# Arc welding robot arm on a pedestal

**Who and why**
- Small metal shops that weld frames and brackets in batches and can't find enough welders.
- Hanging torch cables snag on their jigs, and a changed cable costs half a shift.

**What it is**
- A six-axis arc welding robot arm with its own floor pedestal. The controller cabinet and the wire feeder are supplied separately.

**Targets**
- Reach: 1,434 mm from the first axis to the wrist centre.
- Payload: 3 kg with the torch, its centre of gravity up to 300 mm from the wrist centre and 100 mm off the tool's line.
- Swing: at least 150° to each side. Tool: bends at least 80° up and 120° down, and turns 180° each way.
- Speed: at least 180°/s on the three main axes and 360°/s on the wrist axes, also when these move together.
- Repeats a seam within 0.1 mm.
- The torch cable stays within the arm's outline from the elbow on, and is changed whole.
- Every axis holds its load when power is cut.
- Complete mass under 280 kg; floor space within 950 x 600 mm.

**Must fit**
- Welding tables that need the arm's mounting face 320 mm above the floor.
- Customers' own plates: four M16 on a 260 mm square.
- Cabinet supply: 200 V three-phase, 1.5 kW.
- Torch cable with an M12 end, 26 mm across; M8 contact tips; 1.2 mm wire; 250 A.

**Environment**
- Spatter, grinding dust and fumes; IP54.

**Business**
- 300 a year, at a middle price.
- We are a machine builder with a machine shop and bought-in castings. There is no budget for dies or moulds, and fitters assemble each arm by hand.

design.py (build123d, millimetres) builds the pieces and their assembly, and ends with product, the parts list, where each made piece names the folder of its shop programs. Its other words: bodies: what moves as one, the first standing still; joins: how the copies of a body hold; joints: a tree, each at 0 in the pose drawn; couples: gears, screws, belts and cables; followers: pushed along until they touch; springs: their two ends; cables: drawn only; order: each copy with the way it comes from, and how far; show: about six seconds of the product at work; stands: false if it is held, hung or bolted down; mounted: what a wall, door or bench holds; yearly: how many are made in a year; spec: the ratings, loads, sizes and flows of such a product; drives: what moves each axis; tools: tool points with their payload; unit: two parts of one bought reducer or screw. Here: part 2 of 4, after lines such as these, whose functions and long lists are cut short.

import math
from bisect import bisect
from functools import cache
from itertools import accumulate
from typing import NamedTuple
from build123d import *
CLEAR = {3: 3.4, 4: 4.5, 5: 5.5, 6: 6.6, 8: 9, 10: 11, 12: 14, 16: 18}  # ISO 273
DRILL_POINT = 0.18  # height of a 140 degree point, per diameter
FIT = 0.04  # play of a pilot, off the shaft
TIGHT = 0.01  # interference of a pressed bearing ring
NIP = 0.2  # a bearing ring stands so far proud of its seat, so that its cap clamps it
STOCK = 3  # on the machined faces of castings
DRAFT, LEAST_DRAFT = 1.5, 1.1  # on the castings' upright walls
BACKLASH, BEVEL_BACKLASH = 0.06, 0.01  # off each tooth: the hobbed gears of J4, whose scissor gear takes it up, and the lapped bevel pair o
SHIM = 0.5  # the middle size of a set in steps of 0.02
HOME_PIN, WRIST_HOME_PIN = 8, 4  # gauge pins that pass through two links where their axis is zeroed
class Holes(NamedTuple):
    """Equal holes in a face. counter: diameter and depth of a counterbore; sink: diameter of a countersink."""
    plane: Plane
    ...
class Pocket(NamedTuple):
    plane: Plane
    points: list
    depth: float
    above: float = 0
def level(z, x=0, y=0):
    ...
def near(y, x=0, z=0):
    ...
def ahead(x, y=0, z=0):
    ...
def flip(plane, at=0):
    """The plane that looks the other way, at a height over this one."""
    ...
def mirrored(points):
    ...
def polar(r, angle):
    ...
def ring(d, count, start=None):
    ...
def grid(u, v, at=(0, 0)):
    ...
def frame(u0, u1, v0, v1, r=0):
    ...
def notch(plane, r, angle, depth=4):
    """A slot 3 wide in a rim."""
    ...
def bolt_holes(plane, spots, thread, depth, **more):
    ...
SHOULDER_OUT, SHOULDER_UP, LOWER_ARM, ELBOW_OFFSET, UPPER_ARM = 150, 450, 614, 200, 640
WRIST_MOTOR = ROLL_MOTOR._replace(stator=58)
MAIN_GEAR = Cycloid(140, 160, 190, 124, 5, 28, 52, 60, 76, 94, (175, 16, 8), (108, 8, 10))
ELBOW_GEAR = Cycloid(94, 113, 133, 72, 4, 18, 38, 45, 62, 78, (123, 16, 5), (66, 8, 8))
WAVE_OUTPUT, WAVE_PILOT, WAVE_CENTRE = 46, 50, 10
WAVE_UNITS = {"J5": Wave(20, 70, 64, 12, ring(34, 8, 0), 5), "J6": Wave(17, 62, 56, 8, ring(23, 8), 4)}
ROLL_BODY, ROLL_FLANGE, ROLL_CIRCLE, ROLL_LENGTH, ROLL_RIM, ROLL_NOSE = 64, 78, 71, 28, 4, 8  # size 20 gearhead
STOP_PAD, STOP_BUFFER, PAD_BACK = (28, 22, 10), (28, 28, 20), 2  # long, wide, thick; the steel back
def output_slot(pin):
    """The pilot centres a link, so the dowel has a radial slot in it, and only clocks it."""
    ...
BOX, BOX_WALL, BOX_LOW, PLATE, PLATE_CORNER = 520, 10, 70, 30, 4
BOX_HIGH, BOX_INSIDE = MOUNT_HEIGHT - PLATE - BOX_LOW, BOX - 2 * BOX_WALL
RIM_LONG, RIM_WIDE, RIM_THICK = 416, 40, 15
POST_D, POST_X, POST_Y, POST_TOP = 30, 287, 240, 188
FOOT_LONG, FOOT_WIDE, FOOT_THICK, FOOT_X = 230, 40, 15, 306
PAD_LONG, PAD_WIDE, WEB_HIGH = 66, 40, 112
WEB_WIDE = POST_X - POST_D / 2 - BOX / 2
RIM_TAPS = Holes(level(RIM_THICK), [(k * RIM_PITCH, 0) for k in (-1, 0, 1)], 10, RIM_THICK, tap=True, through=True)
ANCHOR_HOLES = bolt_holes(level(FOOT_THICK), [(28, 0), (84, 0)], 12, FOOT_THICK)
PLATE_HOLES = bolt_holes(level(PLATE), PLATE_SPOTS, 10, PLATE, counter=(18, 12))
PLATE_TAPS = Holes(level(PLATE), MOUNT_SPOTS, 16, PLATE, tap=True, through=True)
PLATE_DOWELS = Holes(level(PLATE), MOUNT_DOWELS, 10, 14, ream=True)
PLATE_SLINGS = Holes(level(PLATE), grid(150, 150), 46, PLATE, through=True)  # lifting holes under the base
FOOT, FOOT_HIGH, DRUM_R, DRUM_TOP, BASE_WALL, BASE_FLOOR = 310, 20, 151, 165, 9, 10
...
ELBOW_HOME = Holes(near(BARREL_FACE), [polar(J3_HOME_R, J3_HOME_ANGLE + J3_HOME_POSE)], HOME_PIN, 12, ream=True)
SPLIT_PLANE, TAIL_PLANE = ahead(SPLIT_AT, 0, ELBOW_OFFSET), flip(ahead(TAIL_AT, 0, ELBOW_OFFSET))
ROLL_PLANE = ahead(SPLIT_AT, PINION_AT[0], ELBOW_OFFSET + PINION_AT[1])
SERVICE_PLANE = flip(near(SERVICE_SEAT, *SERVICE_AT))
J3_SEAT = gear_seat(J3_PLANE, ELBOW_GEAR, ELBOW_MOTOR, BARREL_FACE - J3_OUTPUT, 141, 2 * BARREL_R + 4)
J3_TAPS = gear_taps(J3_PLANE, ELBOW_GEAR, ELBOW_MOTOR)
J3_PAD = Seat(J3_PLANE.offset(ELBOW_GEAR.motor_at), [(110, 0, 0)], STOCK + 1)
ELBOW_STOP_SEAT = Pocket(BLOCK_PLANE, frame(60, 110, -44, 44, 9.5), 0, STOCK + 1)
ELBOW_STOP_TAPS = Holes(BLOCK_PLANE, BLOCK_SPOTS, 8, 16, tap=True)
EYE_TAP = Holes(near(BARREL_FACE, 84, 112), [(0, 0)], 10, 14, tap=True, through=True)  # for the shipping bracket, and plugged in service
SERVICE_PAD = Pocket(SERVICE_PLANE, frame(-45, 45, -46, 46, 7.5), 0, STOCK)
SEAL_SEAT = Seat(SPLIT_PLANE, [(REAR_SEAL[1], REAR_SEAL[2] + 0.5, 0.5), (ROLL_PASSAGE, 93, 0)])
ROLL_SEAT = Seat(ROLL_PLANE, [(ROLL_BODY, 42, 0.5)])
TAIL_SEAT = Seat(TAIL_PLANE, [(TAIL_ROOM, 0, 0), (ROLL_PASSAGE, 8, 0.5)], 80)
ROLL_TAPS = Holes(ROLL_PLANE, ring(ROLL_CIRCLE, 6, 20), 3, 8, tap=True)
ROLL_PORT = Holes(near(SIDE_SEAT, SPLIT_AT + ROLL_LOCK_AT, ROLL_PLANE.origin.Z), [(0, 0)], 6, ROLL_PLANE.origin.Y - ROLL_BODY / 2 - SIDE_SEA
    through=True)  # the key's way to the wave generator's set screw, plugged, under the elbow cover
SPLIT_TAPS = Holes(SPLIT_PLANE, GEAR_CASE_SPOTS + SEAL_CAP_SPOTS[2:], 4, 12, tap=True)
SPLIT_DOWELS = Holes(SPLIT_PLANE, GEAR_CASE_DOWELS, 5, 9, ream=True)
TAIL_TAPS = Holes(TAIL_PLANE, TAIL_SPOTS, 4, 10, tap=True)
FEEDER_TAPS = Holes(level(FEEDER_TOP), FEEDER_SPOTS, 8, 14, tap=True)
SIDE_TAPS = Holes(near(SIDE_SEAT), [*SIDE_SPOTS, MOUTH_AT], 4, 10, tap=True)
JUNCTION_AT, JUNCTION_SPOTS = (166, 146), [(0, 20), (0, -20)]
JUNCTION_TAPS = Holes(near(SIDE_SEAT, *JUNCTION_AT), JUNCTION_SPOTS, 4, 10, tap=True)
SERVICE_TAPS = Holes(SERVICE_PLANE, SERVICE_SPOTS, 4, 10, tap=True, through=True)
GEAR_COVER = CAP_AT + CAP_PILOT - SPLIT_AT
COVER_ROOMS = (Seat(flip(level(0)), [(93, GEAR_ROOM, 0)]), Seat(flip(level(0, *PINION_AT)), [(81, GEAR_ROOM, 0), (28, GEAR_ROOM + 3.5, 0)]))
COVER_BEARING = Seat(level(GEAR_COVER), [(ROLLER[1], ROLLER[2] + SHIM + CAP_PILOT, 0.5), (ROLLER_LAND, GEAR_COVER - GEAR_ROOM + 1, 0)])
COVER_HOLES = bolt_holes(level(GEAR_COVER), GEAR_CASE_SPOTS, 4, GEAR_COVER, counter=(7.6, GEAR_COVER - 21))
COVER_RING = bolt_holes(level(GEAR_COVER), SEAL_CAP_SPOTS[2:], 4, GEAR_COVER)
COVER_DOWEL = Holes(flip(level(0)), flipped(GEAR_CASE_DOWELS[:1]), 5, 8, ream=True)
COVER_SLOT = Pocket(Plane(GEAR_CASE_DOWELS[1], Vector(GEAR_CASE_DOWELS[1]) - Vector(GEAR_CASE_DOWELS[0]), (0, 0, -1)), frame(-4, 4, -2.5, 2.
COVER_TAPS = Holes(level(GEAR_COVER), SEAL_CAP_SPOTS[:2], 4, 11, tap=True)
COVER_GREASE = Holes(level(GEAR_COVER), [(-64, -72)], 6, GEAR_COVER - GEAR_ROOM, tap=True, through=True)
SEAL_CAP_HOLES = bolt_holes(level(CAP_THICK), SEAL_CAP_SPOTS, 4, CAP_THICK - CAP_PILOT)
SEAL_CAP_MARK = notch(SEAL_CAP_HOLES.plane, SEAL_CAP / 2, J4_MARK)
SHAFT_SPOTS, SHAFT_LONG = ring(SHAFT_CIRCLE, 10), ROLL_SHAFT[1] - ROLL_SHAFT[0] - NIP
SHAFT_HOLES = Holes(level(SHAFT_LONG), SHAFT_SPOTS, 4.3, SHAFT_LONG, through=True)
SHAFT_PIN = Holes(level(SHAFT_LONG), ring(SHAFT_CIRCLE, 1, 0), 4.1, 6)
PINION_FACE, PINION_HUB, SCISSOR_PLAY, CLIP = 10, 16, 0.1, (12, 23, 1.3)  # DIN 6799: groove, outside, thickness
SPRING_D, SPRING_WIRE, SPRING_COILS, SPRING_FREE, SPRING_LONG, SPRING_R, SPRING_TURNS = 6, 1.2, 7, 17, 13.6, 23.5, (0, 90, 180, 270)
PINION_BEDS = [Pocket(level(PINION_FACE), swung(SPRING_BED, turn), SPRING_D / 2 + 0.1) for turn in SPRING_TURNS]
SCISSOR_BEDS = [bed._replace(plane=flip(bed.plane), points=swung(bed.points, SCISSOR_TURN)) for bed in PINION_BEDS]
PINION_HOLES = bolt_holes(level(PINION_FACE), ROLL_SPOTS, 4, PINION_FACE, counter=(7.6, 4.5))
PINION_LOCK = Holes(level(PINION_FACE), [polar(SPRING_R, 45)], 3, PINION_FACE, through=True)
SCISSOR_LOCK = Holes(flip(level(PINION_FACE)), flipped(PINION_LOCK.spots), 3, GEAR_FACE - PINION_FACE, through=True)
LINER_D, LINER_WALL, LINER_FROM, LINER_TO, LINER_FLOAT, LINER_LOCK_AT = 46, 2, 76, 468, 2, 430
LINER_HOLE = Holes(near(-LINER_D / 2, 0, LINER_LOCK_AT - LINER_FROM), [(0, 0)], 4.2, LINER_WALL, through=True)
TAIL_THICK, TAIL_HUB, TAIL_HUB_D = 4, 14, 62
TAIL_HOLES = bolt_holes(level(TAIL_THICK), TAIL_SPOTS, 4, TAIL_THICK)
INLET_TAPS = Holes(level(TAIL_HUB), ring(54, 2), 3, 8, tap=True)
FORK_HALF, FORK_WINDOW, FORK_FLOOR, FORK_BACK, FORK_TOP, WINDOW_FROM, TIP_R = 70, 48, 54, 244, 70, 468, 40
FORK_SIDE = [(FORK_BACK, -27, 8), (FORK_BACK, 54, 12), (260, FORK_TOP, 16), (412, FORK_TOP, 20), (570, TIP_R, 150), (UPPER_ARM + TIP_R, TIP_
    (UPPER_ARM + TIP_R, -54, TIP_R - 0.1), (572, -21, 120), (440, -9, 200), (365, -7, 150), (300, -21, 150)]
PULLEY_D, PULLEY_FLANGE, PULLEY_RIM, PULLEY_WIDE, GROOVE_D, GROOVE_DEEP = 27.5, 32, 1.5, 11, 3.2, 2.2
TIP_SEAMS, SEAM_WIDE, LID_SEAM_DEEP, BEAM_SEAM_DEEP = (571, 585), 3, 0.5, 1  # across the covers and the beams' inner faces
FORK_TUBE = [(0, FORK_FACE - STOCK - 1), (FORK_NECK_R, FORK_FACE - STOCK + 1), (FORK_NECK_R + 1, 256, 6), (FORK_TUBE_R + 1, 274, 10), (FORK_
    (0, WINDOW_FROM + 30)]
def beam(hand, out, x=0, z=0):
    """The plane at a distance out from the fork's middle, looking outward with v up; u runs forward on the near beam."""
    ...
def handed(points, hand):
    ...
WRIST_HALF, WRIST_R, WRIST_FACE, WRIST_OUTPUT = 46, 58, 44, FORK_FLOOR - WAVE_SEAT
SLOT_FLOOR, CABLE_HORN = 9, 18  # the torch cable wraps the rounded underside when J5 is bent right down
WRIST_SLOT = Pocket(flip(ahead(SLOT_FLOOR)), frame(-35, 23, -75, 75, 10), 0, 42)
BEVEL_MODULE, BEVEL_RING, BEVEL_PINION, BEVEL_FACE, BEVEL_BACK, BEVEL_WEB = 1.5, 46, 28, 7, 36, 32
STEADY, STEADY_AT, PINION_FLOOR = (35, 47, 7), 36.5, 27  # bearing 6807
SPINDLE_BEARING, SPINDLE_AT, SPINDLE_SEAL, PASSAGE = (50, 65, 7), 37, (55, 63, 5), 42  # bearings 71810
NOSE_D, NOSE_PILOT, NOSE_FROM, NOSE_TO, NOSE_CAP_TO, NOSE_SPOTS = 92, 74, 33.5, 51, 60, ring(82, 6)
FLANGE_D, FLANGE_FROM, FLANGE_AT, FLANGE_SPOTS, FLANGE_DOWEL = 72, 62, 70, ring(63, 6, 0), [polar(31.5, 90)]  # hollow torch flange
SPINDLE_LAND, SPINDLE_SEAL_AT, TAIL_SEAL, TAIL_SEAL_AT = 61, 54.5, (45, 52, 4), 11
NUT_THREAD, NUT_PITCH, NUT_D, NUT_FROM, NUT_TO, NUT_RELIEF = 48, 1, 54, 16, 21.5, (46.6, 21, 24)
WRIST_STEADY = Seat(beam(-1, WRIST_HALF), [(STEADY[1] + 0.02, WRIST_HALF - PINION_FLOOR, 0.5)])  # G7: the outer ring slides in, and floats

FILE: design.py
WRIST_HOLES = bolt_holes(beam(1, WRIST_OUTPUT), WAVE_UNITS["J5"].spots[2:7], WAVE_UNITS["J5"].screw, 10)
WRIST_ACCESS = Holes(beam(-1, PINION_FLOOR), handed(WRIST_HOLES.spots, -1), 8, 4, ream=True, through=True)  # the driver's way to those screws
FORK_HOME = Holes(beam(-1, FORK_HALF, UPPER_ARM), [(-35.5, 0)], WRIST_HOME_PIN, FORK_HALF - FORK_WINDOW, ream=True, through=True)
WRIST_HOME = Holes(WRIST_STEADY.plane, FORK_HOME.spots, WRIST_HOME_PIN, 5, ream=True)
J6_MARK = 15  # notches in nose cap and flange, as at J4
NOSE_CAP_MARK, FLANGE_MARK = notch(level(NOSE_CAP_TO), NOSE_D / 2, J6_MARK), notch(level(FLANGE_AT), FLANGE_D / 2, J6_MARK, FLANGE_AT - FLANGE_FROM + 0.5)
WRIST_TAPS = Holes(ahead(WRIST_FACE), NOSE_SPOTS, 4, 10, tap=True)
WRIST_GREASE = Holes(WRIST_SLOT.plane, [polar(31.5, 135), polar(31.5, -135)], 6, 6, tap=True, through=True)  # inlet and outlet, reached through the cable slot
NOSE_HOLES = bolt_holes(level(NOSE_TO - NIP), NOSE_SPOTS, 4, NOSE_TO - WRIST_FACE)
NOSE_CAP_HOLES = bolt_holes(level(NOSE_CAP_TO), NOSE_SPOTS, 4, NOSE_CAP_TO - NOSE_TO, counter=(7.6, 4.5))
FLANGE_TAPS = Holes(level(FLANGE_AT), FLANGE_SPOTS, 4, FLANGE_AT - FLANGE_FROM, tap=True, through=True)
FLANGE_PIN = Holes(level(FLANGE_AT), FLANGE_DOWEL, 4, FLANGE_AT - FLANGE_FROM, ream=True, through=True)
SENSOR_D, SENSOR_FROM, SENSOR_TO, SENSOR_SEAM, SENSOR_SPOTS = 92, 82, 150, 56, ring(78, 4)
SENSOR_BORE = 28  # the made-up torch cable's front end passes it, and a funnel leads it into the holder
HOLDER_TO, HOLDER_D, HOLDER_FLATS, HOLDER_FLANGE, HOLDER_SPOTS = 250, 50, 42, 7, grid(52, 24)
COLLAR_D, COLLAR_TO = 60, 174
# The live neck is pressed into a PTFE sleeve in a brass jacket. The jacket carries the nozzle, and leads the heat of both into the holder
HOLDER_BORE, NECK_FROM, SLEEVE_FROM, JACKET_FROM, SLEEVE_TO = 26, 205, 208, 211, 293
SLEEVE_BORE, JACKET_BORE, JACKET_WAIST, NECK_PRESS = 17, 20, 24.5, 0.08
WIRE_LINER, WIRE_LINER_BORE, TIP_THREAD, TIP_STUD, TIP_SEAT, NIPPLE_WEB = 4, 1.6, 8, 10, 5, 2  # a steel spiral guides the wire from the nipple into the tip
NIPPLE_D, NIPPLE_LONG, NIPPLE_THREAD, NIPPLE_VENTS = 18, 30, 12, ring(9, 3)
JAW_FROM, JAW_TO, JAW_OUT, JAW_WIDE, JAW_HEEL = 196, 266, 42, 28, 8
BUSH_AT, NOZZLE_AT, THREAD_TO, NECK_TO, TORCH_TIP = 269, 276, 290, 325, 370
JACKET_D, SLEEVE_D, WAIST, BUSH_D = HOLDER_BORE - FIT, HOLDER_BORE - 0.2, (HOLDER_TO + 1.9, JAW_TO + 0.1), 40
NOZZLE_THREAD, NOZZLE_RELIEF, RELIEF, FINE_PITCH = 26, 23.8, 4, 1.5
JAW_SPOTS = [(212, 0), (232, 0)]
ADAPTER_HOLES = bolt_holes(level(SENSOR_FROM), FLANGE_SPOTS, 4, SENSOR_FROM - FLANGE_AT, counter=(7.6, 6))
ADAPTER_TAPS = Holes(level(SENSOR_FROM), SENSOR_SPOTS, 4, SENSOR_FROM - FLANGE_AT + 2, tap=True, through=True)
ADAPTER_PIN = Holes(level(SENSOR_FROM), FLANGE_DOWEL, 4.1, SENSOR_FROM - FLANGE_AT, through=True)
HOLDER_HOLES = bolt_holes(flip(level(SENSOR_TO)), HOLDER_SPOTS, 5, HOLDER_FLANGE)
HOLDER_TAPS = [Holes(Plane((s * HOLDER_FLATS / 2, 0, 0), (0, 0, 1), (s, 0, 0)), JAW_SPOTS, 5, 9, tap=True, through=True) for s in (1, -1)]
HOLDER_LOCK = Holes(Plane((0, HOLDER_D / 2, 0), (0, 0, 1), (0, 1, 0)), [(181, 0), (199, 0)], 5, 13, tap=True, through=True)  # their screws keep J6 from undoing the cable
JAW_HOLES = bolt_holes(flip(near(JAW_OUT, 0, JAW_WIDE / 2)), JAW_SPOTS, 5, JAW_OUT - HOLDER_FLATS / 2, counter=(10, 12))
VEE_AT = JACKET_WAIST / math.sqrt(2)
JAW_VEE = Pocket(ahead(JAW_TO, VEE_AT, JAW_WIDE / 2), [(0, 0, 5.5), (-24, 24), (-24, -24)], JAW_TO - HOLDER_TO - 1.5)  # the two vees centre the jacket
NECK_VENTS = Holes(ahead(6, 0, 304), [(0, 0)], 3, 12, through=True)


def stepped(outside, inside=(), edge=0.4):
    """Section of a turned piece from steps (diameter, from, to), outside and inside, with every outer corner chamfered."""
    points = [(d / 2, z) for d, *ends in outside for z in ends]
    points += [(d / 2, z) for d, *ends in inside[::-1] for z in ends[::-1]] or [(0, outside[-1][2]), (0, outside[0][1])]
    section = []
    for a, b, c in zip(points[-1:] + points[:-1], points, points[1:] + points[:1]):
        back, on = (Vector(*a) - Vector(*b)).normalized(), (Vector(*c) - Vector(*b)).normalized()
        section += [(b[0] + w.X * edge, b[1] + w.Y * edge) for w in (back, on)] if b[0] and on.cross(back).Z > 0.5 else [b]
    return section


# ---------------------------------------------------------------- sections of the turned pieces (radius, height)
DOG_SECTION = stepped([(DOG_D - FIT, DOG_TIP, DOG_TOP)], edge=1)
WHEEL_FROM = GEARS_AT - ROLL_SHAFT[0]
SEAL_JOURNAL, ROLLER_JOURNAL = (ROLLER[0], 0, WHEEL_FROM), (ROLLER[0], ROLLER_AT - ROLL_SHAFT[0], SHAFT_LONG)
SHAFT_COLLARS = [(ROLL_MODULE * (ROLL_WHEEL + 2), WHEEL_FROM, WHEEL_FROM + GEAR_FACE), (78, WHEEL_FROM + GEAR_FACE, ROLLER_JOURNAL[1])]
HOLLOW_SHAFT = stepped([SEAL_JOURNAL, *SHAFT_COLLARS, ROLLER_JOURNAL], [(ROLL_BORE, 0, SHAFT_LONG)])
PINION_TIP, CLIP_GROOVE = ROLL_MODULE * (ROLL_PINION + 2), (CLIP[0], GEAR_FACE, GEAR_FACE + CLIP[2] + 0.05)
PINION_JOURNAL, SCISSOR_BORE = (PINION_HUB - FIT, PINION_FACE, GEAR_FACE), (PINION_HUB, PINION_FACE, GEAR_FACE - SCISSOR_PLAY)  # ground
PINION_STEPS = [(WAVE_CENTRE - FIT, -3, 0), (PINION_TIP, 0, PINION_FACE), PINION_JOURNAL, CLIP_GROOVE, (PINION_HUB - 0.2, CLIP_GROOVE[2], GEAR_FACE + 3.5)]
SCISSOR_RIM, PINION_EDGE = (PINION_TIP, *SCISSOR_BORE[1:]), 0.3
SEAL_TRACK, SEAL_RING_BORE = (FRONT_SEAL[0], 0, FORK_FACE - ROLLER_TO), (ROLLER[0] + FIT, 0, FORK_FACE - ROLLER_TO)
FRONT_SEAL_AT = CAP_THICK - FRONT_SEAL[2] - 0.5
SEAL_CAP_SECTION = stepped([(ROLLER[1] - FIT, 0, CAP_PILOT), (SEAL_CAP, CAP_PILOT, CAP_THICK)], [(CAP_BORE, 0, FRONT_SEAL_AT), (FRONT_SEAL[1], FRONT_SEAL_AT, CAP_THICK)])
LINER_SEAT = TAIL_AT - LINER_FROM + LINER_FLOAT
TAIL_CAP_SECTION = stepped([(ROLL_PASSAGE - FIT, -4, 0), (TAIL_CAP, 0, TAIL_THICK), (TAIL_HUB_D, TAIL_THICK, TAIL_HUB)],
    [(LINER_D + 0.3, -4, LINER_SEAT), (PASSAGE, LINER_SEAT, TAIL_HUB)], 0.6)
PULLEY_BLANK = stepped([(PULLEY_FLANGE, 0, PULLEY_RIM), (PULLEY_D, PULLEY_RIM, PULLEY_WIDE)], [(WRIST_MOTOR.shaft, 0, PULLEY_WIDE)], 0.3)
HUB_BACK, TWIST_SPOTS = WRIST_OUTPUT - SHIM, WAVE_UNITS["J6"].spots
HUB_JOURNAL = (STEADY[0] + TIGHT, BEVEL_BACK, STEADY_AT + STEADY[2])  # k5
HUB_STEPS = [(WAVE_CENTRE - FIT, BEVEL_BACK - 3, BEVEL_BACK), HUB_JOURNAL, (38, HUB_JOURNAL[2], HUB_BACK), (WAVE_CENTRE - FIT, HUB_BACK, WRIST_OUTPUT + 3)]
BEVEL_HUB_HOLES = bolt_holes(level(HUB_BACK), TWIST_SPOTS, 4, HUB_BACK - BEVEL_BACK)
NOSE_SECTION = stepped([(NOSE_PILOT - FIT, NOSE_FROM, WRIST_FACE), (NOSE_D, WRIST_FACE, NOSE_TO - NIP)],
    [(SPINDLE_LAND, NOSE_FROM, SPINDLE_AT), (SPINDLE_BEARING[1], SPINDLE_AT, NOSE_TO - NIP)])
NOSE_CAP_SECTION = stepped([(NOSE_D, NOSE_TO, NOSE_CAP_TO)], [(SPINDLE_LAND, NOSE_TO, SPINDLE_SEAL_AT), (SPINDLE_SEAL[1], SPINDLE_SEAL_AT, NOSE_CAP_TO)])
FLANGE_JOURNALS = [(TAIL_SEAL[0], SLOT_FLOOR + 0.5, NUT_FROM), (SPINDLE_BEARING[0], NUT_RELIEF[2], NOSE_TO), (SPINDLE_SEAL[0], NOSE_TO, FLANGE_FROM),
    (FLANGE_D - FIT, FLANGE_FROM, FLANGE_AT)]  # ground, and hardened under the seals and bearings
FLANGE_STEPS = [FLANGE_JOURNALS[0], (NUT_THREAD, NUT_FROM, NUT_RELIEF[1]), NUT_RELIEF, *FLANGE_JOURNALS[1:]]
FLANGE_BORE = [(PASSAGE, FLANGE_JOURNALS[0][1], FLANGE_AT)]
GUARD_BORE, GUARD_COLLAR, GUARD_FROM, GUARD_TO = 36, 48, 8.4, FLANGE_AT + 3  # keeps the torch cable off the flange's edge as J5 bends
GUARD_SECTION = stepped([(PASSAGE - 0.2, GUARD_FROM, FLANGE_AT), (GUARD_COLLAR, FLANGE_AT, GUARD_TO)], [(GUARD_BORE, GUARD_FROM, GUARD_TO)])
GUARD_SECTION[-2:] = [(GUARD_BORE / 2, GUARD_FROM + 5, 20), (GUARD_BORE / 2 + 2, GUARD_FROM)]  # bell mouth
ADAPTER_SECTION = stepped([(SENSOR_D, FLANGE_AT - 2, SENSOR_FROM)],
    [(FLANGE_D, FLANGE_AT - 2, FLANGE_AT), (GUARD_COLLAR + 1, FLANGE_AT, GUARD_TO + 0.2), (PASSAGE, GUARD_TO + 0.2, SENSOR_FROM)])
HOLDER_SECTION = stepped([(68, SENSOR_TO, SENSOR_TO + HOLDER_FLANGE), (COLLAR_D, SENSOR_TO + HOLDER_FLANGE, COLLAR_TO), (HOLDER_D, COLLAR_TO, HOLDER_TO)],
    [(HOLDER_BORE, SENSOR_TO, HOLDER_TO)])
HOLDER_FUNNEL = 4
HOLDER_SECTION[-2:] = [(HOLDER_BORE / 2, SENSOR_TO + HOLDER_FUNNEL), (SENSOR_BORE / 2 + 0.5, SENSOR_TO)]
NECK_SECTION = stepped([(JACKET_BORE, NECK_FROM, SLEEVE_FROM), (SLEEVE_BORE + NECK_PRESS, SLEEVE_FROM, SLEEVE_TO), (12, SLEEVE_TO, NECK_TO)])
NECK_BORES = (Holes(flip(level(NECK_FROM)), [(0, 0)], NIPPLE_THREAD, 15, tap=True), Holes(flip(level(NECK_FROM)), [(0, 0)], 10.3, 79),
    Holes(level(NECK_TO), [(0, 0)], 6.8, 41, through=True), Holes(level(NECK_TO), [(0, 0)], TIP_THREAD, TIP_STUD + 2, tap=True))
SLEEVE_SECTION = stepped([(SLEEVE_D, SLEEVE_FROM, JACKET_FROM), (JACKET_BORE + NECK_PRESS, JACKET_FROM, SLEEVE_TO)], [(SLEEVE_BORE, SLEEVE_FROM, SLEEVE_TO)])
JACKET_SECTION = stepped([(JACKET_D, JACKET_FROM, WAIST[0]), (JACKET_WAIST, *WAIST), (JACKET_D, WAIST[1], BUSH_AT), (BUSH_D, BUSH_AT, NOZZLE_AT),
    (NOZZLE_RELIEF, NOZZLE_AT, NOZZLE_AT + RELIEF), (NOZZLE_THREAD, NOZZLE_AT + RELIEF, THREAD_TO)], [(JACKET_BORE, JACKET_FROM, THREAD_TO)])
NOZZLE_SECTION = [(0, NOZZLE_AT), (22, NOZZLE_AT), (22.5, NOZZLE_AT + 0.5), (22.5, NOZZLE_AT + 12), (9, TORCH_TIP - 1), (8.4, TORCH_TIP), (0, TORCH_TIP)]
NOZZLE_BORES = [(NOZZLE_THREAD, 16), (NOZZLE_THREAD - FINE_PITCH, 40), (20, 74), (15, TORCH_TIP - NOZZLE_AT)]  # diameter, depth
# A cheek rocks on its heel, so that its screws press the hook on the jacket.
JAW = [(JAW_FROM, HOLDER_FLATS / 2), (JAW_FROM + JAW_HEEL, HOLDER_FLATS / 2), (HOLDER_TO - 10, HOLDER_FLATS / 2 + 1), (HOLDER_TO - 10, 28, 5.5), (HOLDER_TO + 2, 28, 5.5),
    (HOLDER_TO + 2, 6), (JAW_TO, 6), (JAW_TO, JAW_OUT, 3), (JAW_FROM + 8, JAW_OUT, 4),
    (JAW_FROM, 32, 4)]  # the relief behind the hook takes an end mill


# ---------------------------------------------------------------- sketches and features


def corners(points):
    """Start, middle and end of each corner of a closed outline (u, v) or (u, v, radius); a sharp corner is one point."""
    out = []
    for before, corner, after in zip(points[-1:] + points[:-1], points, points[1:] + points[:1]):
        here = Vector(*corner[:2])
        if len(corner) < 3 or not corner[2]:
            out.append([here])
            continue
        back, on = (Vector(*before[:2]) - here).normalized(), (Vector(*after[:2]) - here).normalized()
        half = math.acos(back.dot(on)) / 2
        leg, rise = corner[2] / math.tan(half), corner[2] / math.sin(half) - corner[2]
        out.append([here + back * leg, here + (back + on).normalized() * rise, here + on * leg])
    return out


def outline(points, plane=Plane.XY):
    """A sketch of lines and corner radii on a plane."""
    rim, edges = corners(list(points)), []
    for corner, after in zip(rim, rim[1:] + rim[:1]):
        if len(corner) == 3:
            edges.append(Edge.make_three_point_arc(*corner))
        if (after[0] - corner[-1]).length > 1e-6:
            edges.append(Edge.make_line(corner[-1], after[0]))
    return plane * Face(Wire(edges))


def slab(points, plane, height, draft=0, edge=0):
    """An outline drawn out along its plane's normal (against it, if negative), with draft and a radius round the far face."""
    face, way = outline(points, plane), plane.z_dir * math.copysign(1, height)
    if face.normal_at().dot(way) < 0:
        face = outline(points[::-1], plane)
    with BuildPart(mode=Mode.PRIVATE) as piece:
        extrude(face, abs(height), dir=way)
        if draft:
            sides = [f for f in piece.faces() if abs(f.normal_at().dot(way)) < 0.5]
            add(piece.solid().draft(sides, Plane(plane.origin, z_dir=way), draft), mode=Mode.REPLACE)
        if edge:
            fillet(piece.faces().sort_by(Axis((0, 0, 0), way))[-1].edges(), edge)
    return piece.solid()


def turned(profile, plane=Plane.XY):
    """A profile (radius, height) revolved about a plane's normal."""
    return plane * Solid.revolve(outline(profile, Plane.XZ), 360, Axis.Z)


def rod(d, start, end, plane=Plane.XY):
    return Solid.make_cylinder(d / 2, end - start, plane.offset(start))


def boss(plane, r, deep):
    """A cast boss under its face."""
    return turned([(0, -deep), (r + 1, -deep), (r, 0, 2), (0, 0)], plane)


def brick(x0, x1, y0, y1, z0, z1):
    return Solid.make_box(x1 - x0, y1 - y0, z1 - z0, Plane((x0, y0, z0)))


def cut(*solids):
    add(list(solids), mode=Mode.SUBTRACT)


def bore(*seats):
    """Cuts round seats: steps (diameter, depth, lead-in chamfer) under a face that is cleared above."""
    for seat in seats:
        profile, level = [(0, seat.above)], seat.above
        for d, depth, lead in seat.steps:
            profile += [(d / 2 + lead, level), (d / 2, level - lead)] if lead else [(d / 2, level)]
            profile.append((d / 2, level := -depth))
        cut(turned(profile + [(0, level)], seat.plane))


def drill(*patterns):
    """Cuts patterns of holes. A tapped hole is drawn at its major diameter, over the core hole and the drill's point."""
    for holes in patterns:
        r, profile = holes.d / 2, [(0, holes.above)]
        if holes.counter:
            profile += [(holes.counter[0] / 2, holes.above), (holes.counter[0] / 2, -holes.counter[1]), (r, -holes.counter[1])]
        elif holes.sink:
            profile += [(holes.sink / 2, holes.above), (holes.sink / 2, 0), (r, r - holes.sink / 2)]
        else:
            profile.append((r, holes.above))
        if holes.through:
            profile += [(r, -holes.depth - 0.5), (0, -holes.depth - 0.5)]
        else:
            profile += [(r, -holes.depth), (holes.core / 2, -holes.depth)] * (holes.core < holes.d)
            profile += [(holes.core / 2, -holes.drilled), (0, -holes.drilled - holes.core * DRILL_POINT)]
        cut(*(turned(profile, holes.plane * Pos(*spot)) for spot in holes.spots))


def section(x, y0, y1, z0, z1, power):
    """The outline across X at x, y0 to y1 wide and z0 to z1 high, with draft from its middle. power: 2 an ellipse, 6 nearly square."""
    y, mid, half, edges = (y0 + y1) / 2, (z0 + z1) / 2, (y1 - y0) / 2, []
    for high in (z1 - mid, z0 - mid):
        lean = math.tan(math.radians(DRAFT)) * abs(high)
        turns = [k * math.pi / 400 for k in range(401)]
        rise = [abs(math.sin(t)) ** (2 / power) if 0 < k < 400 else 0 for k, t in enumerate(turns)]
        fine = [Vector(x, y + (half - lean * r) * math.copysign(abs(math.cos(t)) ** (2 / power), math.cos(t)), mid + high * r) for t, r in zip(turns, rise)]
        run = [0, *accumulate((b - a).length for a, b in zip(fine, fine[1:]))]
        spots = [(bisect(run, s := run[-1] * k / 12) - 1, s) for k in range(1, 12)]
        points = [fine[0], *(fine[i] + (fine[i + 1] - fine[i]) * ((s - run[i]) / (run[i + 1] - run[i])) for i, s in spots), fine[-1]]
        ways = [Vector(0, -lean, way * high).normalized() * (run[-1] / 12) for way in (1, -1)]
        edges.append(Edge.make_spline(points, ways, parameters=list(range(13)), scale=False))
    return Wire(edges)


def hub_end(row, depth):
    """Rows that close an end over depth, as a barrel about Z."""
    x, y0, y1, z0, z1, power = row
    y, mid, rows = (y0 + y1) / 2, (z0 + z1) / 2, []
    for f in (0.12, 0.2, 0.3, 0.4, 0.5, 0.6, 0.7, 0.8, 0.87, 0.93, 0.97, 0.99, 1):
        g = 1 - (1 - f) ** 4 * 1.3
        rows.append((x + depth * (1 - math.sqrt(1 - f * f)), y + (y0 - y) * f, y + (y1 - y) * f, mid + (z0 - mid) * g, mid + (z1 - mid) * g, power))
    return rows


def even(rows):
    """Rows at even steps, on curves that pass through the given ones and never overshoot them."""
    steps = [math.hypot(b[0] - a[0], max(abs(v - u) for u, v in zip(a[1:5], b[1:5]))) for a, b in zip(rows, rows[1:])]
    rates = [[(v - u) / h for u, v in zip(a, b)] for a, b, h in zip(rows, rows[1:], steps)]
    slopes = [rates[0], *([2 * p * q / (p + q) if p * q > 0 else 0 for p, q in zip(a, b)] for a, b in zip(rates, rates[1:])), rates[-1]]
    out, count = [], min(max(round(sum(steps) / 20), 12), 44)
    for i in range(count):
        s, k = i * sum(steps) / (count - 1), 0
        while k < len(steps) - 1 and s > steps[k]:
            s, k = s - steps[k], k + 1
        t, h = s / steps[k], steps[k]
        out.append([(1 + 2 * t) * (1 - t) ** 2 * a + t * (1 - t) ** 2 * h * p + t * t * (3 - 2 * t) * b + t * t * (t - 1) * h * q for a, b, p,
            q in zip(rows[k], rows[k + 1], slopes[k], slopes[k + 1])])
    return out


def body(rows, hubs=None):
    """A smooth solid along the lower arm through rows; hubs: the radii that close its two ends."""
    if hubs:
        rows = hub_end(rows[0], hubs[0]) + rows[1:-1] + hub_end(rows[-1], -hubs[1])[::-1]
    return Solid.make_loft([ARM_PLANE * section(*row) for row in even(rows)])


def mill_out(*pockets):
    cut(*(slab(p.points, p.plane.offset(-p.depth), p.depth + p.above) for p in pockets))


def discs(d, spots, mode=Mode.SUBTRACT):
    with Locations(*spots):
        Circle(d / 2, mode=mode)


def flank(module, teeth, backlash, count):
    """Radius and half angle of a 20 degree involute tooth, from root to tip."""
    pitch, involute = module * teeth / 2, lambda a: math.tan(a) - a
    base = pitch * math.cos(math.radians(20))
    radii = [pitch + module * (2.25 * k / (count - 1) - 1.25) for k in range(count)]
    return [(r, math.degrees((math.pi * module / 2 - backlash) / 2 / pitch + involute(math.radians(20)) - involute(math.acos(min(base / r, 1))))) for r in radii]


def tooth_gaps(module, teeth, start, end):
    """The gaps of a spur gear whose first tooth lies on +X."""
    side, step = flank(module, teeth, BACKLASH, 3), 360 / teeth
    left, right = ([polar(r, step / 2 + s * (step / 2 - a)) for r, a in side] for s in (1, -1))
    top = polar(side[-1][0] + module, step / 2)
    gap = Face(Wire([Edge.make_three_point_arc(*left), Edge.make_line(left[-1], top), Edge.make_line(top, right[-1]), Edge.make_three_point_arc(*right),
        Edge.make_line(right[0], left[0])]))
    return [Pos(0, 0, start) * Rot(0, 0, k * step) * Solid.extrude(gap, (0, 0, end - start)) for k in range(teeth)]


def bevel(teeth, mate):
    """Rim (toe root, toe tip, heel tip, heel root) and tooth gaps of a straight bevel gear with its apex at the origin."""
    cone, distance = math.atan2(teeth, mate), BEVEL_MODULE * math.hypot(teeth, mate) / 2
    back, toe = distance * math.tan(cone), 1 - BEVEL_FACE / distance

    def spot(rise, across=0):
        return Vector(distance * math.sin(cone) + rise * math.cos(cone), across, distance * math.cos(cone) - rise * math.sin(cone))

    side = [polar(r, 180 * math.cos(cone) / teeth - a) for r, a in flank(BEVEL_MODULE, teeth / math.cos(cone), BEVEL_BACKLASH, 6)]
    gap = [spot(u - back, v) for u, v in side] + [spot(3 * BEVEL_MODULE)] + [spot(u - back, -v) for u, v in side[::-1]]
    tool = Solid.make_loft([Wire.make_polygon([p * f for p in gap]) for f in (toe - 0.02, 1.02)], ruled=True)
    rim = [spot(rise * BEVEL_MODULE) * f for rise, f in ((-1.5, toe), (0.95, toe), (0.95, 1), (-1.5, 1))]
    return [(p.X, p.Z) for p in rim], [Rot(0, 0, k * 360 / teeth) * tool for k in range(teeth)]


# ---------------------------------------------------------------- pedestal


def make_flat(points, thickness, *patterns):
    with BuildPart() as piece:
        extrude(outline(points), thickness, dir=(0, 0, 1))
        drill(*patterns)
    return piece.part


def make_end_wall():
    return make_flat(frame(-BOX / 2, BOX / 2, 0, BOX_HIGH), BOX_WALL)


def make_side_wall():
    return make_flat(frame(-BOX_INSIDE / 2, BOX_INSIDE / 2, 0, BOX_HIGH), BOX_WALL)


def make_rim_bar():
    return make_flat(frame(-RIM_LONG / 2, RIM_LONG / 2, -RIM_WIDE / 2, RIM_WIDE / 2), RIM_THICK, RIM_TAPS)


def make_corner_pad():
    return make_flat(frame(-PAD_LONG, 0, -PAD_WIDE / 2, PAD_WIDE / 2, 2), BOX_WALL)


def make_post_web():
    return make_flat(frame(0, WEB_WIDE, 0, WEB_HIGH), BOX_WALL)


def make_post():
    with BuildPart() as piece:
        with BuildSketch():
            Circle(POST_D / 2)
        extrude(amount=POST_TOP - FOOT_THICK)
    return piece.part


def make_foot_bar():
    return make_flat(frame(-FOOT_LONG / 2, FOOT_LONG / 2, -FOOT_WIDE / 2, FOOT_WIDE / 2), FOOT_THICK, ANCHOR_HOLES)


def make_top_plate():
    return make_flat(frame(-BOX / 2, BOX / 2, -BOX / 2, BOX / 2, PLATE_CORNER), PLATE, PLATE_HOLES, PLATE_TAPS, PLATE_DOWELS, PLATE_SLINGS)


# ---------------------------------------------------------------- base


@cache
def base_skin():
    """Foot, drum with its rib, connector box with its hood, and the stop lug, as cast."""
    box = frame(PANEL_AT - STOCK - 2, -60, -REAR_HALF, REAR_HALF, 8)
    with BuildPart() as skin:
        add(slab(frame(-FOOT / 2, FOOT / 2, -FOOT / 2, FOOT / 2, 18), level(FOOT_HIGH), -FOOT_HIGH - STOCK, DRAFT))
        add(turned([(0, FOOT_HIGH - 1), (DRUM_R + 3.5, FOOT_HIGH - 1), (DRUM_R + 3.5, FOOT_HIGH), (DRUM_R, FOOT_HIGH, 3), (DRUM_R - 3, DRUM_TOP, 2), (0, DRUM_TOP)]))
        add(slab(box, level(FOOT_HIGH), REAR_TOP - FOOT_HIGH, LEAST_DRAFT, 4))
        add(slab(box, level(FOOT_HIGH), REAR_LOW - FOOT_HIGH, DRAFT))
        add(slab(HOOD, level(REAR_TOP - 6), HOOD_TOP - REAR_TOP + 6, DRAFT, 3))
        add(turned(LUG_BRACKET) & slab(LUG_SHELF, level(0), REAR_TOP))
        add([slab(STOP_LUG, level(REAR_TOP), LUG_TOP - REAR_TOP, edge=2), slab(LUG_ROOT, ahead(LUG_FROM), LUG_TO - LUG_FROM)])
        add(turned([(0, FOOT_HIGH), (9, FOOT_HIGH), (6, REAR_TOP, 4), (0, REAR_TOP)], level(0, *DRUM_RIB)))
    return skin.part


@cache
def base_rooms():
    """The harness's ring room with the connector box, and the well under the reducer's post."""
    inner, top = DRUM_R - BASE_WALL, J1_OUTPUT + 3 + STOCK
    with BuildPart() as room:
        add(turned([(0, top), (POST_R, top, 3), (POST_R + 3, BASE_FLOOR, 6), (inner, BASE_FLOOR, 4), (inner - 4, DRUM_TOP + 35), (0, DRUM_TOP + 35)]))
        add(slab(frame(PANEL_AT + 14, -90, BASE_WALL - REAR_HALF, REAR_HALF - BASE_WALL, 10), level(REAR_LOW + BASE_WALL), REAR_TOP - REAR_LOW - 2 * BASE_WALL,
            LEAST_DRAFT, 4))
        add(slab(PANEL_WINDOW, PANEL_PLANE.offset(-20), 55))
        add(slab(HOOD_ROOM, level(REAR_TOP - 12), HOOD_TOP - REAR_TOP + 5, DRAFT, 3))
    return [room.solid(), turned(BOLT_WELL)]

def make_base():
    with BuildPart() as piece:
        add(base_skin())
        cut(*base_rooms())
        cut(rod(2 * FOOT, -2 * STOCK, 0), rod(FOOT, 0, 4 * STOCK, PANEL_PLANE))
        bore(BASE_PILOT, BASE_WELL)
        mill_out(BASE_SLOT, output_slot(BASE_PIN))
        drill(BASE_RING, BASE_HOLES, BASE_DOWEL, BASE_HOME, TRANSPORT_TAPS, SADDLE_TAPS, TRAY_TAPS, BASE_DRAIN, EARTH_TAP, PANEL_TAPS)
    return piece.part


def make_harness_tray():
    with BuildPart() as piece:
        revolve(Rot(0, 0, TRAY_ANGLES[0]) * outline(frame(*TRAY_R, 0, TRAY_THICK), Plane.XZ), Axis.Z, TRAY_ANGLES[1] - TRAY_ANGLES[0])
        fillet(piece.edges().filter_by(Axis.Z), 8)
        drill(bolt_holes(level(TRAY_THICK), TRAY_SPOTS, 5, TRAY_THICK))
    return piece.part


def make_connector_panel():
    with BuildPart() as piece:
        with BuildSketch():
            RectangleRounded(PANEL_WIDE, PANEL_HIGH, 5)
            with Locations(*HAN_AT):
                RectangleRounded(*HAN_WINDOW, 2, mode=Mode.SUBTRACT)
            with Locations(HATCH_AT):
                RectangleRounded(*HATCH_WINDOW, 2, mode=Mode.SUBTRACT)
            for spot, d in ROUND_PORTS.values():
                discs(d + 0.4, [spot])
            with Locations(ROUND_PORTS["Welding terminal"][0]):
                Rectangle(SOCKET_KEY[0] + 0.4, SOCKET_KEY[1] + 0.4, align=(Align.MIN, Align.CENTER), mode=Mode.SUBTRACT)
            discs(CLEAR[4], PANEL_SPOTS)
        extrude(amount=PANEL_THICK)
        drill(PANEL_THREADS, PANEL_STUDS)
    return piece.part


def make_battery_cover():
    with BuildPart() as piece:
        with BuildSketch():
            RectangleRounded(*HATCH, 4)
            discs(CLEAR[4], HATCH_SPOTS)
            discs(CLEAR[3], CELL_SPOTS)
        extrude(amount=SHEET)
    return piece.part


def make_backup_board():
    with BuildPart() as piece:
        with BuildSketch():
            Rectangle(*BOARD)
            discs(BOARD_HOLE, grid(*BOARD_PITCH))
        extrude(amount=BOARD_THICK)
    return piece.part


# ---------------------------------------------------------------- turret


def upright(rows, wall=0):
    return Solid.make_loft([outline(frame(x0 + wall, x1 - wall, y0 + wall, y1 - wall, r - wall), level(z)).outer_wire() for z, x0, x1, y0, y1, r in rows])


@cache
def turret_skin():
    """Disc, the upright that sweeps round the J1 motor, and the shoulder housing with its stop lug, as cast."""
    face, pad, seat = HEAD_FACE - J2_OUTPUT - STOCK, MAIN_GEAR.motor_at + STOCK, J1_OUTPUT + MAIN_GEAR.seat_at - STOCK
    with BuildPart() as skin:
        add([upright(UPRIGHT), upright(UPRIGHT_BLEND)])
        cut(rod(2 * MOTOR_BAY_R, DISC_LOW, SHOULDER_UP + 10))
        add(turned([(0, seat), (HUB_R - 1, seat), (HUB_R, DISC_LOW, HUB_FILLET), (DISC_R, DISC_LOW), (DISC_R - 1, DISC_TOP, 6), (MOTOR_PAD_R + 0.5, DISC_TOP, 3),
            (MOTOR_PAD_R, J1_OUTPUT + pad - PAD_BEVEL), (MOTOR_PAD_R - PAD_BEVEL, J1_OUTPUT + pad), (0, J1_OUTPUT + pad)]))
        add(turned([(0, face), (HEAD_R - 3, face), (HEAD_R, face + 8, 6), (HEAD_R - 2, pad - 6, 20), (MOTOR_PAD_R + 0.5, pad - 6),
            (MOTOR_PAD_R, pad - PAD_BEVEL), (MOTOR_PAD_R - PAD_BEVEL, pad), (0, pad)], J2_PLANE))
        add([boss(HEAD_PLANE * Pos(*polar(J2_STOP_R, J2_STOP_ANGLE - 6), -1), 20, 24), boss(HEAD_PLANE * Pos(*TURRET_HOME.spots[0]), HOME_BOSS_R, 26)])
        add(slab(TURRET_LUG, TURRET_LUG_PLANE, J2_LUG_FROM - J2_LUG_TO, DRAFT))
        add([boss(TURRET_EYE.plane, 14, 24), boss(UPRIGHT_NUB, 6, 20), turned(BEAD, BEAD_PLANE)])
        add(slab(DOG_BOSS, level(DISC_LOW), DOG_TOP + DOG_ROOF - DISC_LOW, DRAFT, 3))
    return skin.part


def gear_room(seat, past=25):
    """The cored room of a reducer's seat, with machining stock, and prints at both ends."""
    profile, top = [(0, past)], past
    for d, depth, _ in seat.steps[1:]:
        low = -depth - past if depth == seat.steps[-1][1] else STOCK - depth
        profile += [(d / 2 - STOCK, top), (d / 2 - STOCK - 1, low)]
        top = low
    return turned(profile + [(0, top)], seat.plane)


@cache
def turret_rooms():
    with BuildPart() as hollow:
        add(upright(UPRIGHT, UPRIGHT_WALL))
        cut(rod(2 * (MOTOR_BAY_R + UPRIGHT_WALL), DISC_LOW, SHOULDER_UP + 10), rod(2 * HEAD_R - 4, -20, 200, J2_PLANE), rod(26, -23, 0, TURRET_EYE.plane),
            slab(TURRET_LUG, TURRET_LUG_PLANE.offset(-2), 30), rod(600, UPRIGHT_ROOF, SHOULDER_UP + HEAD_R), rod(600, DISC_LOW, DISC_TOP - 4))
        add(slab(UPRIGHT_WINDOW, UPRIGHT_WINDOW_PLANE, 80))
        add([rod(CORE_HOLE, DISC_LOW - 30, DISC_TOP + 10, level(0, *spot)) for spot in CORE_SPOTS])
    return [gear_room(J1_SEAT), gear_room(J2_SEAT), hollow.solid(), slab(HARNESS_SLOT, level(DISC_LOW - 12), 44)]


def make_turret():
    with BuildPart() as piece:
        add(turret_skin())
        cut(*turret_rooms(), slab(frame(-DISC_R, DISC_R, DISC_LOW, DISC_TOP), ahead(-GATE_FLAT), -STOCK))
        bore(J1_SEAT, J2_SEAT, J1_PAD, J2_PAD, DOG_SOCKET)
        mill_out(DOG_POCKET)
        drill(*J1_TAPS, *J2_TAPS, TURRET_STOP_TAP, DOG_HOLE, LID_TAPS, DISC_TAPS, HANGER_HOLES, DISC_HOME, TURRET_HOME, TURRET_EYE)
    return piece.part


def make_stop_dog():
    return make_round(DOG_SECTION, DOG_TAP)


def crossing(name, steeper=0):
    """Where a cable of the harness passes the slot cover, looking along the cable."""
    (_, r, _, high), z = HARNESS[name], DISC_TOP + SLOT_COVER_THICK / 2
    if name in BAND:
        bend = (BAND_TOP - high) / 2
        past = math.asin((z - high - bend) / bend)
        angle = BAND_TURN + math.degrees(bend * math.cos(past) / (r + BAND_SHIFT))
        x, y, heading, slope = *polar(r + BAND_SHIFT, angle), angle + 90, 90 + math.degrees(past)
    else:
        x, y, heading, slope = CROSSINGS[name]
    run, rise = polar(1, slope + steeper)
    return Plane((x, y, z), z_dir=(*polar(run, heading), rise))


def make_slot_cover():  # keeps spatter off the harness loop; it is threaded on before the plugs are crimped
    with BuildPart() as piece:
        extrude(outline(SLOT_COVER, level(DISC_TOP)), SLOT_COVER_THICK, dir=(0, 0, 1))
        cut(*(rod(run[0] + CABLE_PLAY, -24, 24, crossing(name)) for name, run in HARNESS.items()))
        with BuildSketch(level(DISC_TOP)):
            SlotArc(Edge.make_three_point_arc(*(tuple(crossing(name).origin)[:2] for name in (*BAND[:2], BAND[-1]))), BAND_SLOT)
            for name, (x, y, heading, slope) in CROSSINGS.items():  # the lips of the slanted holes end square, at half the thickness
                r = HARNESS[name][0] / 2 + CABLE_PLAY
                with Locations((x, y)):
                    Ellipse(r / math.sin(math.radians(slope)), r, rotation=heading)
        extrude(amount=SLOT_COVER_THICK, mode=Mode.SUBTRACT)
        drill(bolt_holes(level(DISC_TOP + SLOT_COVER_THICK), SLOT_COVER_SPOTS, 4, SLOT_COVER_THICK))
    return piece.part


def skirt_line(inset=0):
    """The harness cover in plan: a flat side, a corner, and an arc about J1 in two halves."""
    r, side, quarter = SKIRT_R - inset, inset - SKIRT_SIDE, (SKIRT_FROM - SKIRT_TO) / 4
    corner = (r - side * math.sin(math.radians(SKIRT_FROM))) / math.cos(math.radians(SKIRT_FROM))
    arc = [(*polar(r / math.cos(math.radians(quarter)), SKIRT_FROM - k * quarter), r) for k in (1, 3)]
    end = Vector(*polar(r, SKIRT_TO)) + Vector(*polar(12, SKIRT_TO - 90))
    return [(SKIRT_FRONT, side), (corner, side, SKIRT_CORNER + SHEET - inset), *arc, (end.X, end.Y)]


def make_harness_skirt():
    with BuildPart() as piece:
        extrude(outline(skirt_line() + skirt_line(SHEET)[::-1], level(SKIRT_LOW)), LID_AT - SKIRT_LOW, dir=(0, 0, 1))
        cut(slab([(SKIRT_FRONT - SKIRT_BEVEL, LID_AT), (SKIRT_FRONT, LID_AT), (SKIRT_FRONT, LID_AT - SKIRT_BEVEL / 2)], near(10 - SKIRT_SIDE), 20))
    return piece.part


def make_harness_lid():
    return make_flat([(SKIRT_FRONT - SKIRT_BEVEL, -SKIRT_SIDE)] + skirt_line()[1:] + LID_OPENING, SHEET, bolt_holes(level(SHEET), LID_SPOTS, 5, SHEET))


# ---------------------------------------------------------------- lower arm


@cache
def arm_skin():
    """Bowed backward, and cranked inward toward the elbow; a boss for each reducer, and the stop lug over the shoulder."""
    with BuildPart() as skin:
        add(body(ARM_ROWS, (-ARM_ROWS[0][0], ARM_ROWS[-1][0] - LOWER_ARM)))
        for seat in ARM_PILOTS:
            r = seat.steps[1][0] / 2 + 5
            add(turned([(0, -16), (r + 1, -16), (r, STOCK), (0, STOCK)], seat.plane))
        add([rod(10, -12, STOCK - 1, near(ARM_SEAT, *spot)) for spot in ARM_COVER_SPOTS[2:]])
        add(slab(ARM_LUG, near(J2_LUG_TO), -STOP_BUFFER[1], DRAFT))
        for seat in ARM_WELLS:
            d, depth, _ = seat.steps[1]
            cut(turned([(0, 12), (d / 2 - STOCK, 12), (d / 2 - STOCK - 2, STOCK - depth, 4), (0, STOCK - depth)], seat.plane))
    return skin.part


@cache
def arm_rooms():
    """The conduits' channel, and the cell behind it, joined by two windows."""
    with BuildPart() as room:
        add(body(CHANNEL_ROWS))
        add([rod(ARM_WINDOW_D, 155, 190, near(0, *spot)) for spot in ARM_WINDOWS])
        add(body(ARM_ROOM_ROWS))
    return [room.solid()]


def make_lower_arm():
    with BuildPart() as piece:
        add(arm_skin())
        cut(*arm_rooms())
        mill_out(ARM_COVER_SEAT, *ARM_NOTCHES)
        mill_out(*CLAMP_POCKETS)
        bore(*ARM_PILOTS, *ARM_WELLS)
        mill_out(*map(output_slot, ARM_PINS))
        drill(*ARM_RINGS, *ARM_HOMES, *ARM_TAPS, CLAMP_TAPS, ARM_STOP_TAP)
    return piece.part


def make_cap(d, spots):
    with BuildPart() as piece:
        with BuildSketch():
            Circle(d / 2)
            discs(CLEAR[4], spots)
        extrude(amount=SHEET)
    return piece.part


def make_shoulder_cap():
    return make_cap(SHOULDER_CAP, SHOULDER_CAP_SPOTS)


def make_elbow_cap():
    return make_cap(ELBOW_CAP, ELBOW_CAP_SPOTS)


def make_arm_cover():
    return make_flat(ARM_COVER, SHEET, bolt_holes(level(SHEET), ARM_COVER_SPOTS, 4, SHEET))


# ---------------------------------------------------------------- elbow


@cache
def elbow_skin():
    """J3 barrel, neck, J4 barrel with its gear case, and the pads for covers and feeder, as cast."""
    face, pad = STOCK - BARREL_FACE, J3_OUTPUT + ELBOW_GEAR.motor_at + STOCK
    with BuildPart() as skin:
        add(slab(NECK, near(0), NECK_NEAR, DRAFT, 9))
        add(slab(NECK, near(0), -NECK_FAR, DRAFT, 9))
        add(turned([(0, -NECK_FAR - 2), (BARREL_R + 1, -NECK_FAR - 2, 5), (BARREL_R + 2, 0), (BARREL_R, face), (0, face)], near(0)))
        add(turned(ROLL_BARREL, ahead(0, 0, ELBOW_OFFSET)))
        add(slab(GEAR_CASE, SPLIT_PLANE.offset(STOCK), -50, 2, 18))
        add(slab(SIDE_PAD, near(SIDE_SEAT - STOCK), -50, -3))
        add(slab(frame(-43, 43, -44, 44, 7), SERVICE_PLANE.offset(STOCK), -12, -3))
        add(slab(frame(62, 105, -39, 39, 14), BLOCK_PLANE.offset(STOCK), -14, -3))
        add([slab(ELBOW_EAR, near(0), high, DRAFT) for high in (-BARREL_FACE, -6)])
        add(slab(BACK_PAD, near(0), NECK_NEAR - 2, DRAFT))
        add(turned([(0, -9), (19, -9), (18, 0, 3), (0, 0)], EYE_TAP.plane))
        add([turned([(0, -26), (12, -26), (11, 0, 1.5), (0, 0)], level(FEEDER_TOP, *spot)) for spot in FEEDER_SPOTS])
        add(slab(FEEDER_RIB, ahead(FEEDER_SPOTS[0][0] - FEEDER_RIB_THICK / 2), FEEDER_RIB_THICK))
        add(slab(NECK_RIB, near(-NECK_NEAR), NECK_RIB_HIGH, 10, 2))
        cut(turned([(0, -pad), (58, -pad, 3), (60, -NECK_FAR - 10), (0, -NECK_FAR - 10)], near(0)))
    return skin.part


@cache
def elbow_rooms():
    with BuildPart() as room:
        add(slab(NECK_ROOM, near(NECK_FAR - ELBOW_WALL), NECK_NEAR + NECK_FAR - 2 * ELBOW_WALL, edge=3))
        fillet(room.faces().sort_by(Axis.Y)[-1].edges(), 3)
        cut(rod(TAIL_ROOM + 8, 16, TAIL_AT + 16, ahead(0, 0, ELBOW_OFFSET)), slab(frame(60, J3_STOP_R + 11, -22, 22, 10), BLOCK_PLANE, -26))
        add(turned([(0, 0), (TAIL_ROOM / 2 - STOCK, 0), (TAIL_ROOM / 2 - STOCK, TAIL_AT - STOCK), (ROLL_PASSAGE / 2 - STOCK, TAIL_AT - STOCK),
            (ROLL_PASSAGE / 2 - STOCK, SPLIT_AT + 30), (0, SPLIT_AT + 30)], ahead(0, 0, ELBOW_OFFSET)))
        add(rod(ROLL_BODY - 2 * STOCK, -44, 30, ROLL_PLANE))
        add(slab(HARNESS_WINDOW, near(-60), 65))
        add(slab(SERVICE_WINDOW, SERVICE_PLANE.offset(-20), 45))
    return [gear_room(J3_SEAT), room.solid(), slab(HEEL_ROOM, near(NECK_FAR + 30), NECK_FAR + 94, 1, 5)]


def make_elbow_housing():
    with BuildPart() as piece:
        add(elbow_skin())
        cut(*elbow_rooms())
        cut(rod(300, 0, 2 * STOCK, SPLIT_PLANE), rod(160, 0, 2 * STOCK, near(SIDE_SEAT, *JUNCTION_AT)))
        mill_out(SERVICE_PAD, ELBOW_STOP_SEAT, BACK_WINDOW)
        bore(J3_SEAT, J3_PAD, SEAL_SEAT, ROLL_SEAT, TAIL_SEAT)
        drill(*J3_TAPS, ELBOW_STOP_TAPS, ELBOW_HOME, ROLL_TAPS, ROLL_PORT, SPLIT_TAPS, SPLIT_DOWELS, TAIL_TAPS)
        drill(FEEDER_TAPS, SIDE_TAPS, JUNCTION_TAPS, SERVICE_TAPS, BACK_TAPS, EYE_TAP)
    return piece.part


def make_stop_block():
    return make_flat(STOP_BLOCK, BLOCK_HIGH, BLOCK_HOLES, *BLOCK_TAPS)


def make_motor_hatch():
    return make_flat(MOTOR_HATCH, SHEET, bolt_holes(level(SHEET), BACK_TAPS.spots, 4, SHEET))


def snout(inset, out):
    half, high = SNOUT_HALF - inset, SNOUT_HIGH - inset
    return slab([(-half, inset), (half, inset), (half, high, 14 - inset), (-half, high, 14 - inset)], SNOUT.offset(-SNOUT_ROOT), SNOUT_ROOT + out)


@cache
def side_box():
    """A faceted box round the wrist harness's plug, with a snout that grips the conduits' ends."""
    r = (CONDUIT_D - CONDUIT_GRIP) / 2
    grip = mirrored([(0, 20), (r, 20), (r, 0.8), (r - MOUTH_RIB, 0.5)])
    with BuildPart() as box:
        extrude(outline(SIDE_COVER), SIDE_DEEP, dir=(0, 0, 1))
        chamfer(box.faces().sort_by(Axis.Z)[-1].edges(), SIDE_FACET)
        hood = box.solid()
        room = offset(hood, -SIDE_WALL, kind=Kind.INTERSECTION, mode=Mode.PRIVATE)
        add(snout(0, SNOUT_OUT))
        cut(room, snout(SIDE_WALL, SNOUT_OUT))
        add(snout(0, SNOUT_OUT).cut(snout(0, -SNOUT_IN), *(turned(grip, MOUTH * Pos(at, 0)) for at in CONDUIT_SPOTS)))
        add([rod(13, 0, SIDE_DEEP, level(0, *spot)) & hood for spot in SIDE_SPOTS] + [rod(13, SNOUT_HIGH - 1, SIDE_DEEP, level(0, *MOUTH_AT)) & hood])
        drill(SIDE_HOLES, MOUTH_HOLE)
    return box.part


def floor_side():
    """All that lies under the joint of floor and hood."""
    rise = math.tan(math.radians(MOUTH_SLOPE))
    steps = [(-130, 0), (SNOUT_OUT, 0), (SNOUT_OUT, MOUTH_UP + SNOUT_OUT * rise), (-SNOUT_IN, MOUTH_UP - SNOUT_IN * rise), (-SNOUT_IN, SIDE_WALL), (-130, SIDE_WALL)]
    return slab(steps, Plane(SNOUT.origin, SNOUT.z_dir, -SNOUT.x_dir).offset(-90), 180)


def make_elbow_cover():
    with BuildPart() as piece:
        add(side_box())
        cut(floor_side())
    return piece.part


def make_cover_floor():
    with BuildPart() as piece:
        with BuildSketch(level(SIDE_WALL)):
            add(outline(SIDE_COVER[::-1]))
            offset(amount=-SIDE_WALL - LIP_PLAY, kind=Kind.INTERSECTION)
            offset(amount=-FLOOR_LIP, kind=Kind.INTERSECTION, mode=Mode.SUBTRACT)
            split(bisect_by=Plane.YZ.offset(LIP_FROM))
        extrude(amount=LIP_HIGH)
        add(side_box() & floor_side())
        cut(slab(FLOOR_WINDOW, level(0), SIDE_WALL))
        drill(bolt_holes(level(SIDE_WALL, *JUNCTION_AT), JUNCTION_SPOTS, 4, SIDE_WALL))
    return piece.part


def make_service_cover():
    with BuildPart() as piece:
        with BuildSketch():
            RectangleRounded(*SERVICE, 6)
            discs(CLEAR[4], SERVICE_SPOTS)
            discs(GROMMET, [GROMMET_AT])
        extrude(amount=SHEET)
    return piece.part


def make_gear_cover():
    with BuildPart() as piece:
        extrude(outline(GEAR_CASE), GEAR_COVER, dir=(0, 0, 1))
        chamfer(piece.faces().sort_by(Axis.Z)[-1].edges(), 1)
        bore(*COVER_ROOMS, COVER_BEARING)
        mill_out(COVER_SLOT)
        drill(COVER_HOLES, COVER_RING, COVER_DOWEL, COVER_TAPS, COVER_GREASE)
    return piece.part

def make_round(section, *patterns, pockets=()):
    with BuildPart() as piece:
        revolve(outline(section, Plane.XZ), Axis.Z)
        drill(*patterns)
        for pocket in pockets:
            mill_out(pocket)
    return piece.part


def make_hollow_shaft():
    with BuildPart() as piece:
        revolve(outline(HOLLOW_SHAFT, Plane.XZ), Axis.Z)
        drill(SHAFT_HOLES, SHAFT_PIN)
        cut(*tooth_gaps(ROLL_MODULE, ROLL_WHEEL, WHEEL_FROM - 1, WHEEL_FROM + GEAR_FACE + 1))
    return piece.part


def make_pinion_half(blank, beds, *patterns):
    with BuildPart() as piece:
        revolve(outline(blank, Plane.XZ), Axis.Z)
        drill(*patterns)
        mill_out(*beds)
        cut(*tooth_gaps(ROLL_MODULE, ROLL_PINION, -1, GEAR_FACE + 1))
    return piece.part


def make_roll_pinion():
    return make_pinion_half(stepped(PINION_STEPS, edge=PINION_EDGE), PINION_BEDS, PINION_HOLES, PINION_LOCK)


def make_scissor_gear():
    return make_pinion_half(stepped([SCISSOR_RIM], [SCISSOR_BORE], PINION_EDGE), SCISSOR_BEDS, SCISSOR_LOCK)


def make_scissor_spring():
    return make_round(frame(SPRING_D / 2 - SPRING_WIRE, SPRING_D / 2, 0, SPRING_LONG))


def make_seal_ring():
    """The front seal's hardened track; the fork's bolts draw it against the bearing's inner ring."""
    return make_round(stepped([SEAL_TRACK], [SEAL_RING_BORE], 0.6))


def make_bearing_shim():
    with BuildPart() as piece:
        with BuildSketch():
            Circle(ROLLER[1] / 2 - 0.2)
            Circle(ROLLER_LAND / 2, mode=Mode.SUBTRACT)
        extrude(amount=SHIM)
    return piece.part


def make_seal_cap():
    return make_round(SEAL_CAP_SECTION, SEAL_CAP_HOLES, pockets=[SEAL_CAP_MARK])


def make_tail_cap():
    return make_round(TAIL_CAP_SECTION, TAIL_HOLES, INLET_TAPS)


def make_liner():
    with BuildPart() as piece:
        with BuildSketch():
            Circle(LINER_D / 2)
            Circle(LINER_D / 2 - LINER_WALL, mode=Mode.SUBTRACT)
        extrude(amount=LINER_TO - LINER_FROM)
        drill(LINER_HOLE)
    return piece.part


# ---------------------------------------------------------------- upper arm


@cache
def fork_skin():
    """Motor box and two beams, over a tube for the torch cable, as cast."""
    half, seam = FORK_HALF + STOCK + 1, FORK_WINDOW + BEAM_SEAM_DEEP
    with BuildPart() as skin:
        add([slab(frame(FORK_BACK, 700, -half, half), level(0), high, LEAST_DRAFT) for high in (80, -60)])
        extrude(outline(FORK_SIDE, near(half + 1)), 2 * half + 2, dir=(0, -1, 0), mode=Mode.INTERSECT)
        add(turned(FORK_TUBE, ahead(0)))
        cut(*(slab(frame(WINDOW_FROM, 800, -FORK_WINDOW, FORK_WINDOW, 40), level(0), high, -LEAST_DRAFT) for high in (80, -60)))
        cut(*(slab(frame(x, x + SEAM_WIDE, -seam, seam), level(0), high, -LEAST_DRAFT) for x in TIP_SEAMS for high in (80, -60)))
    return skin.part
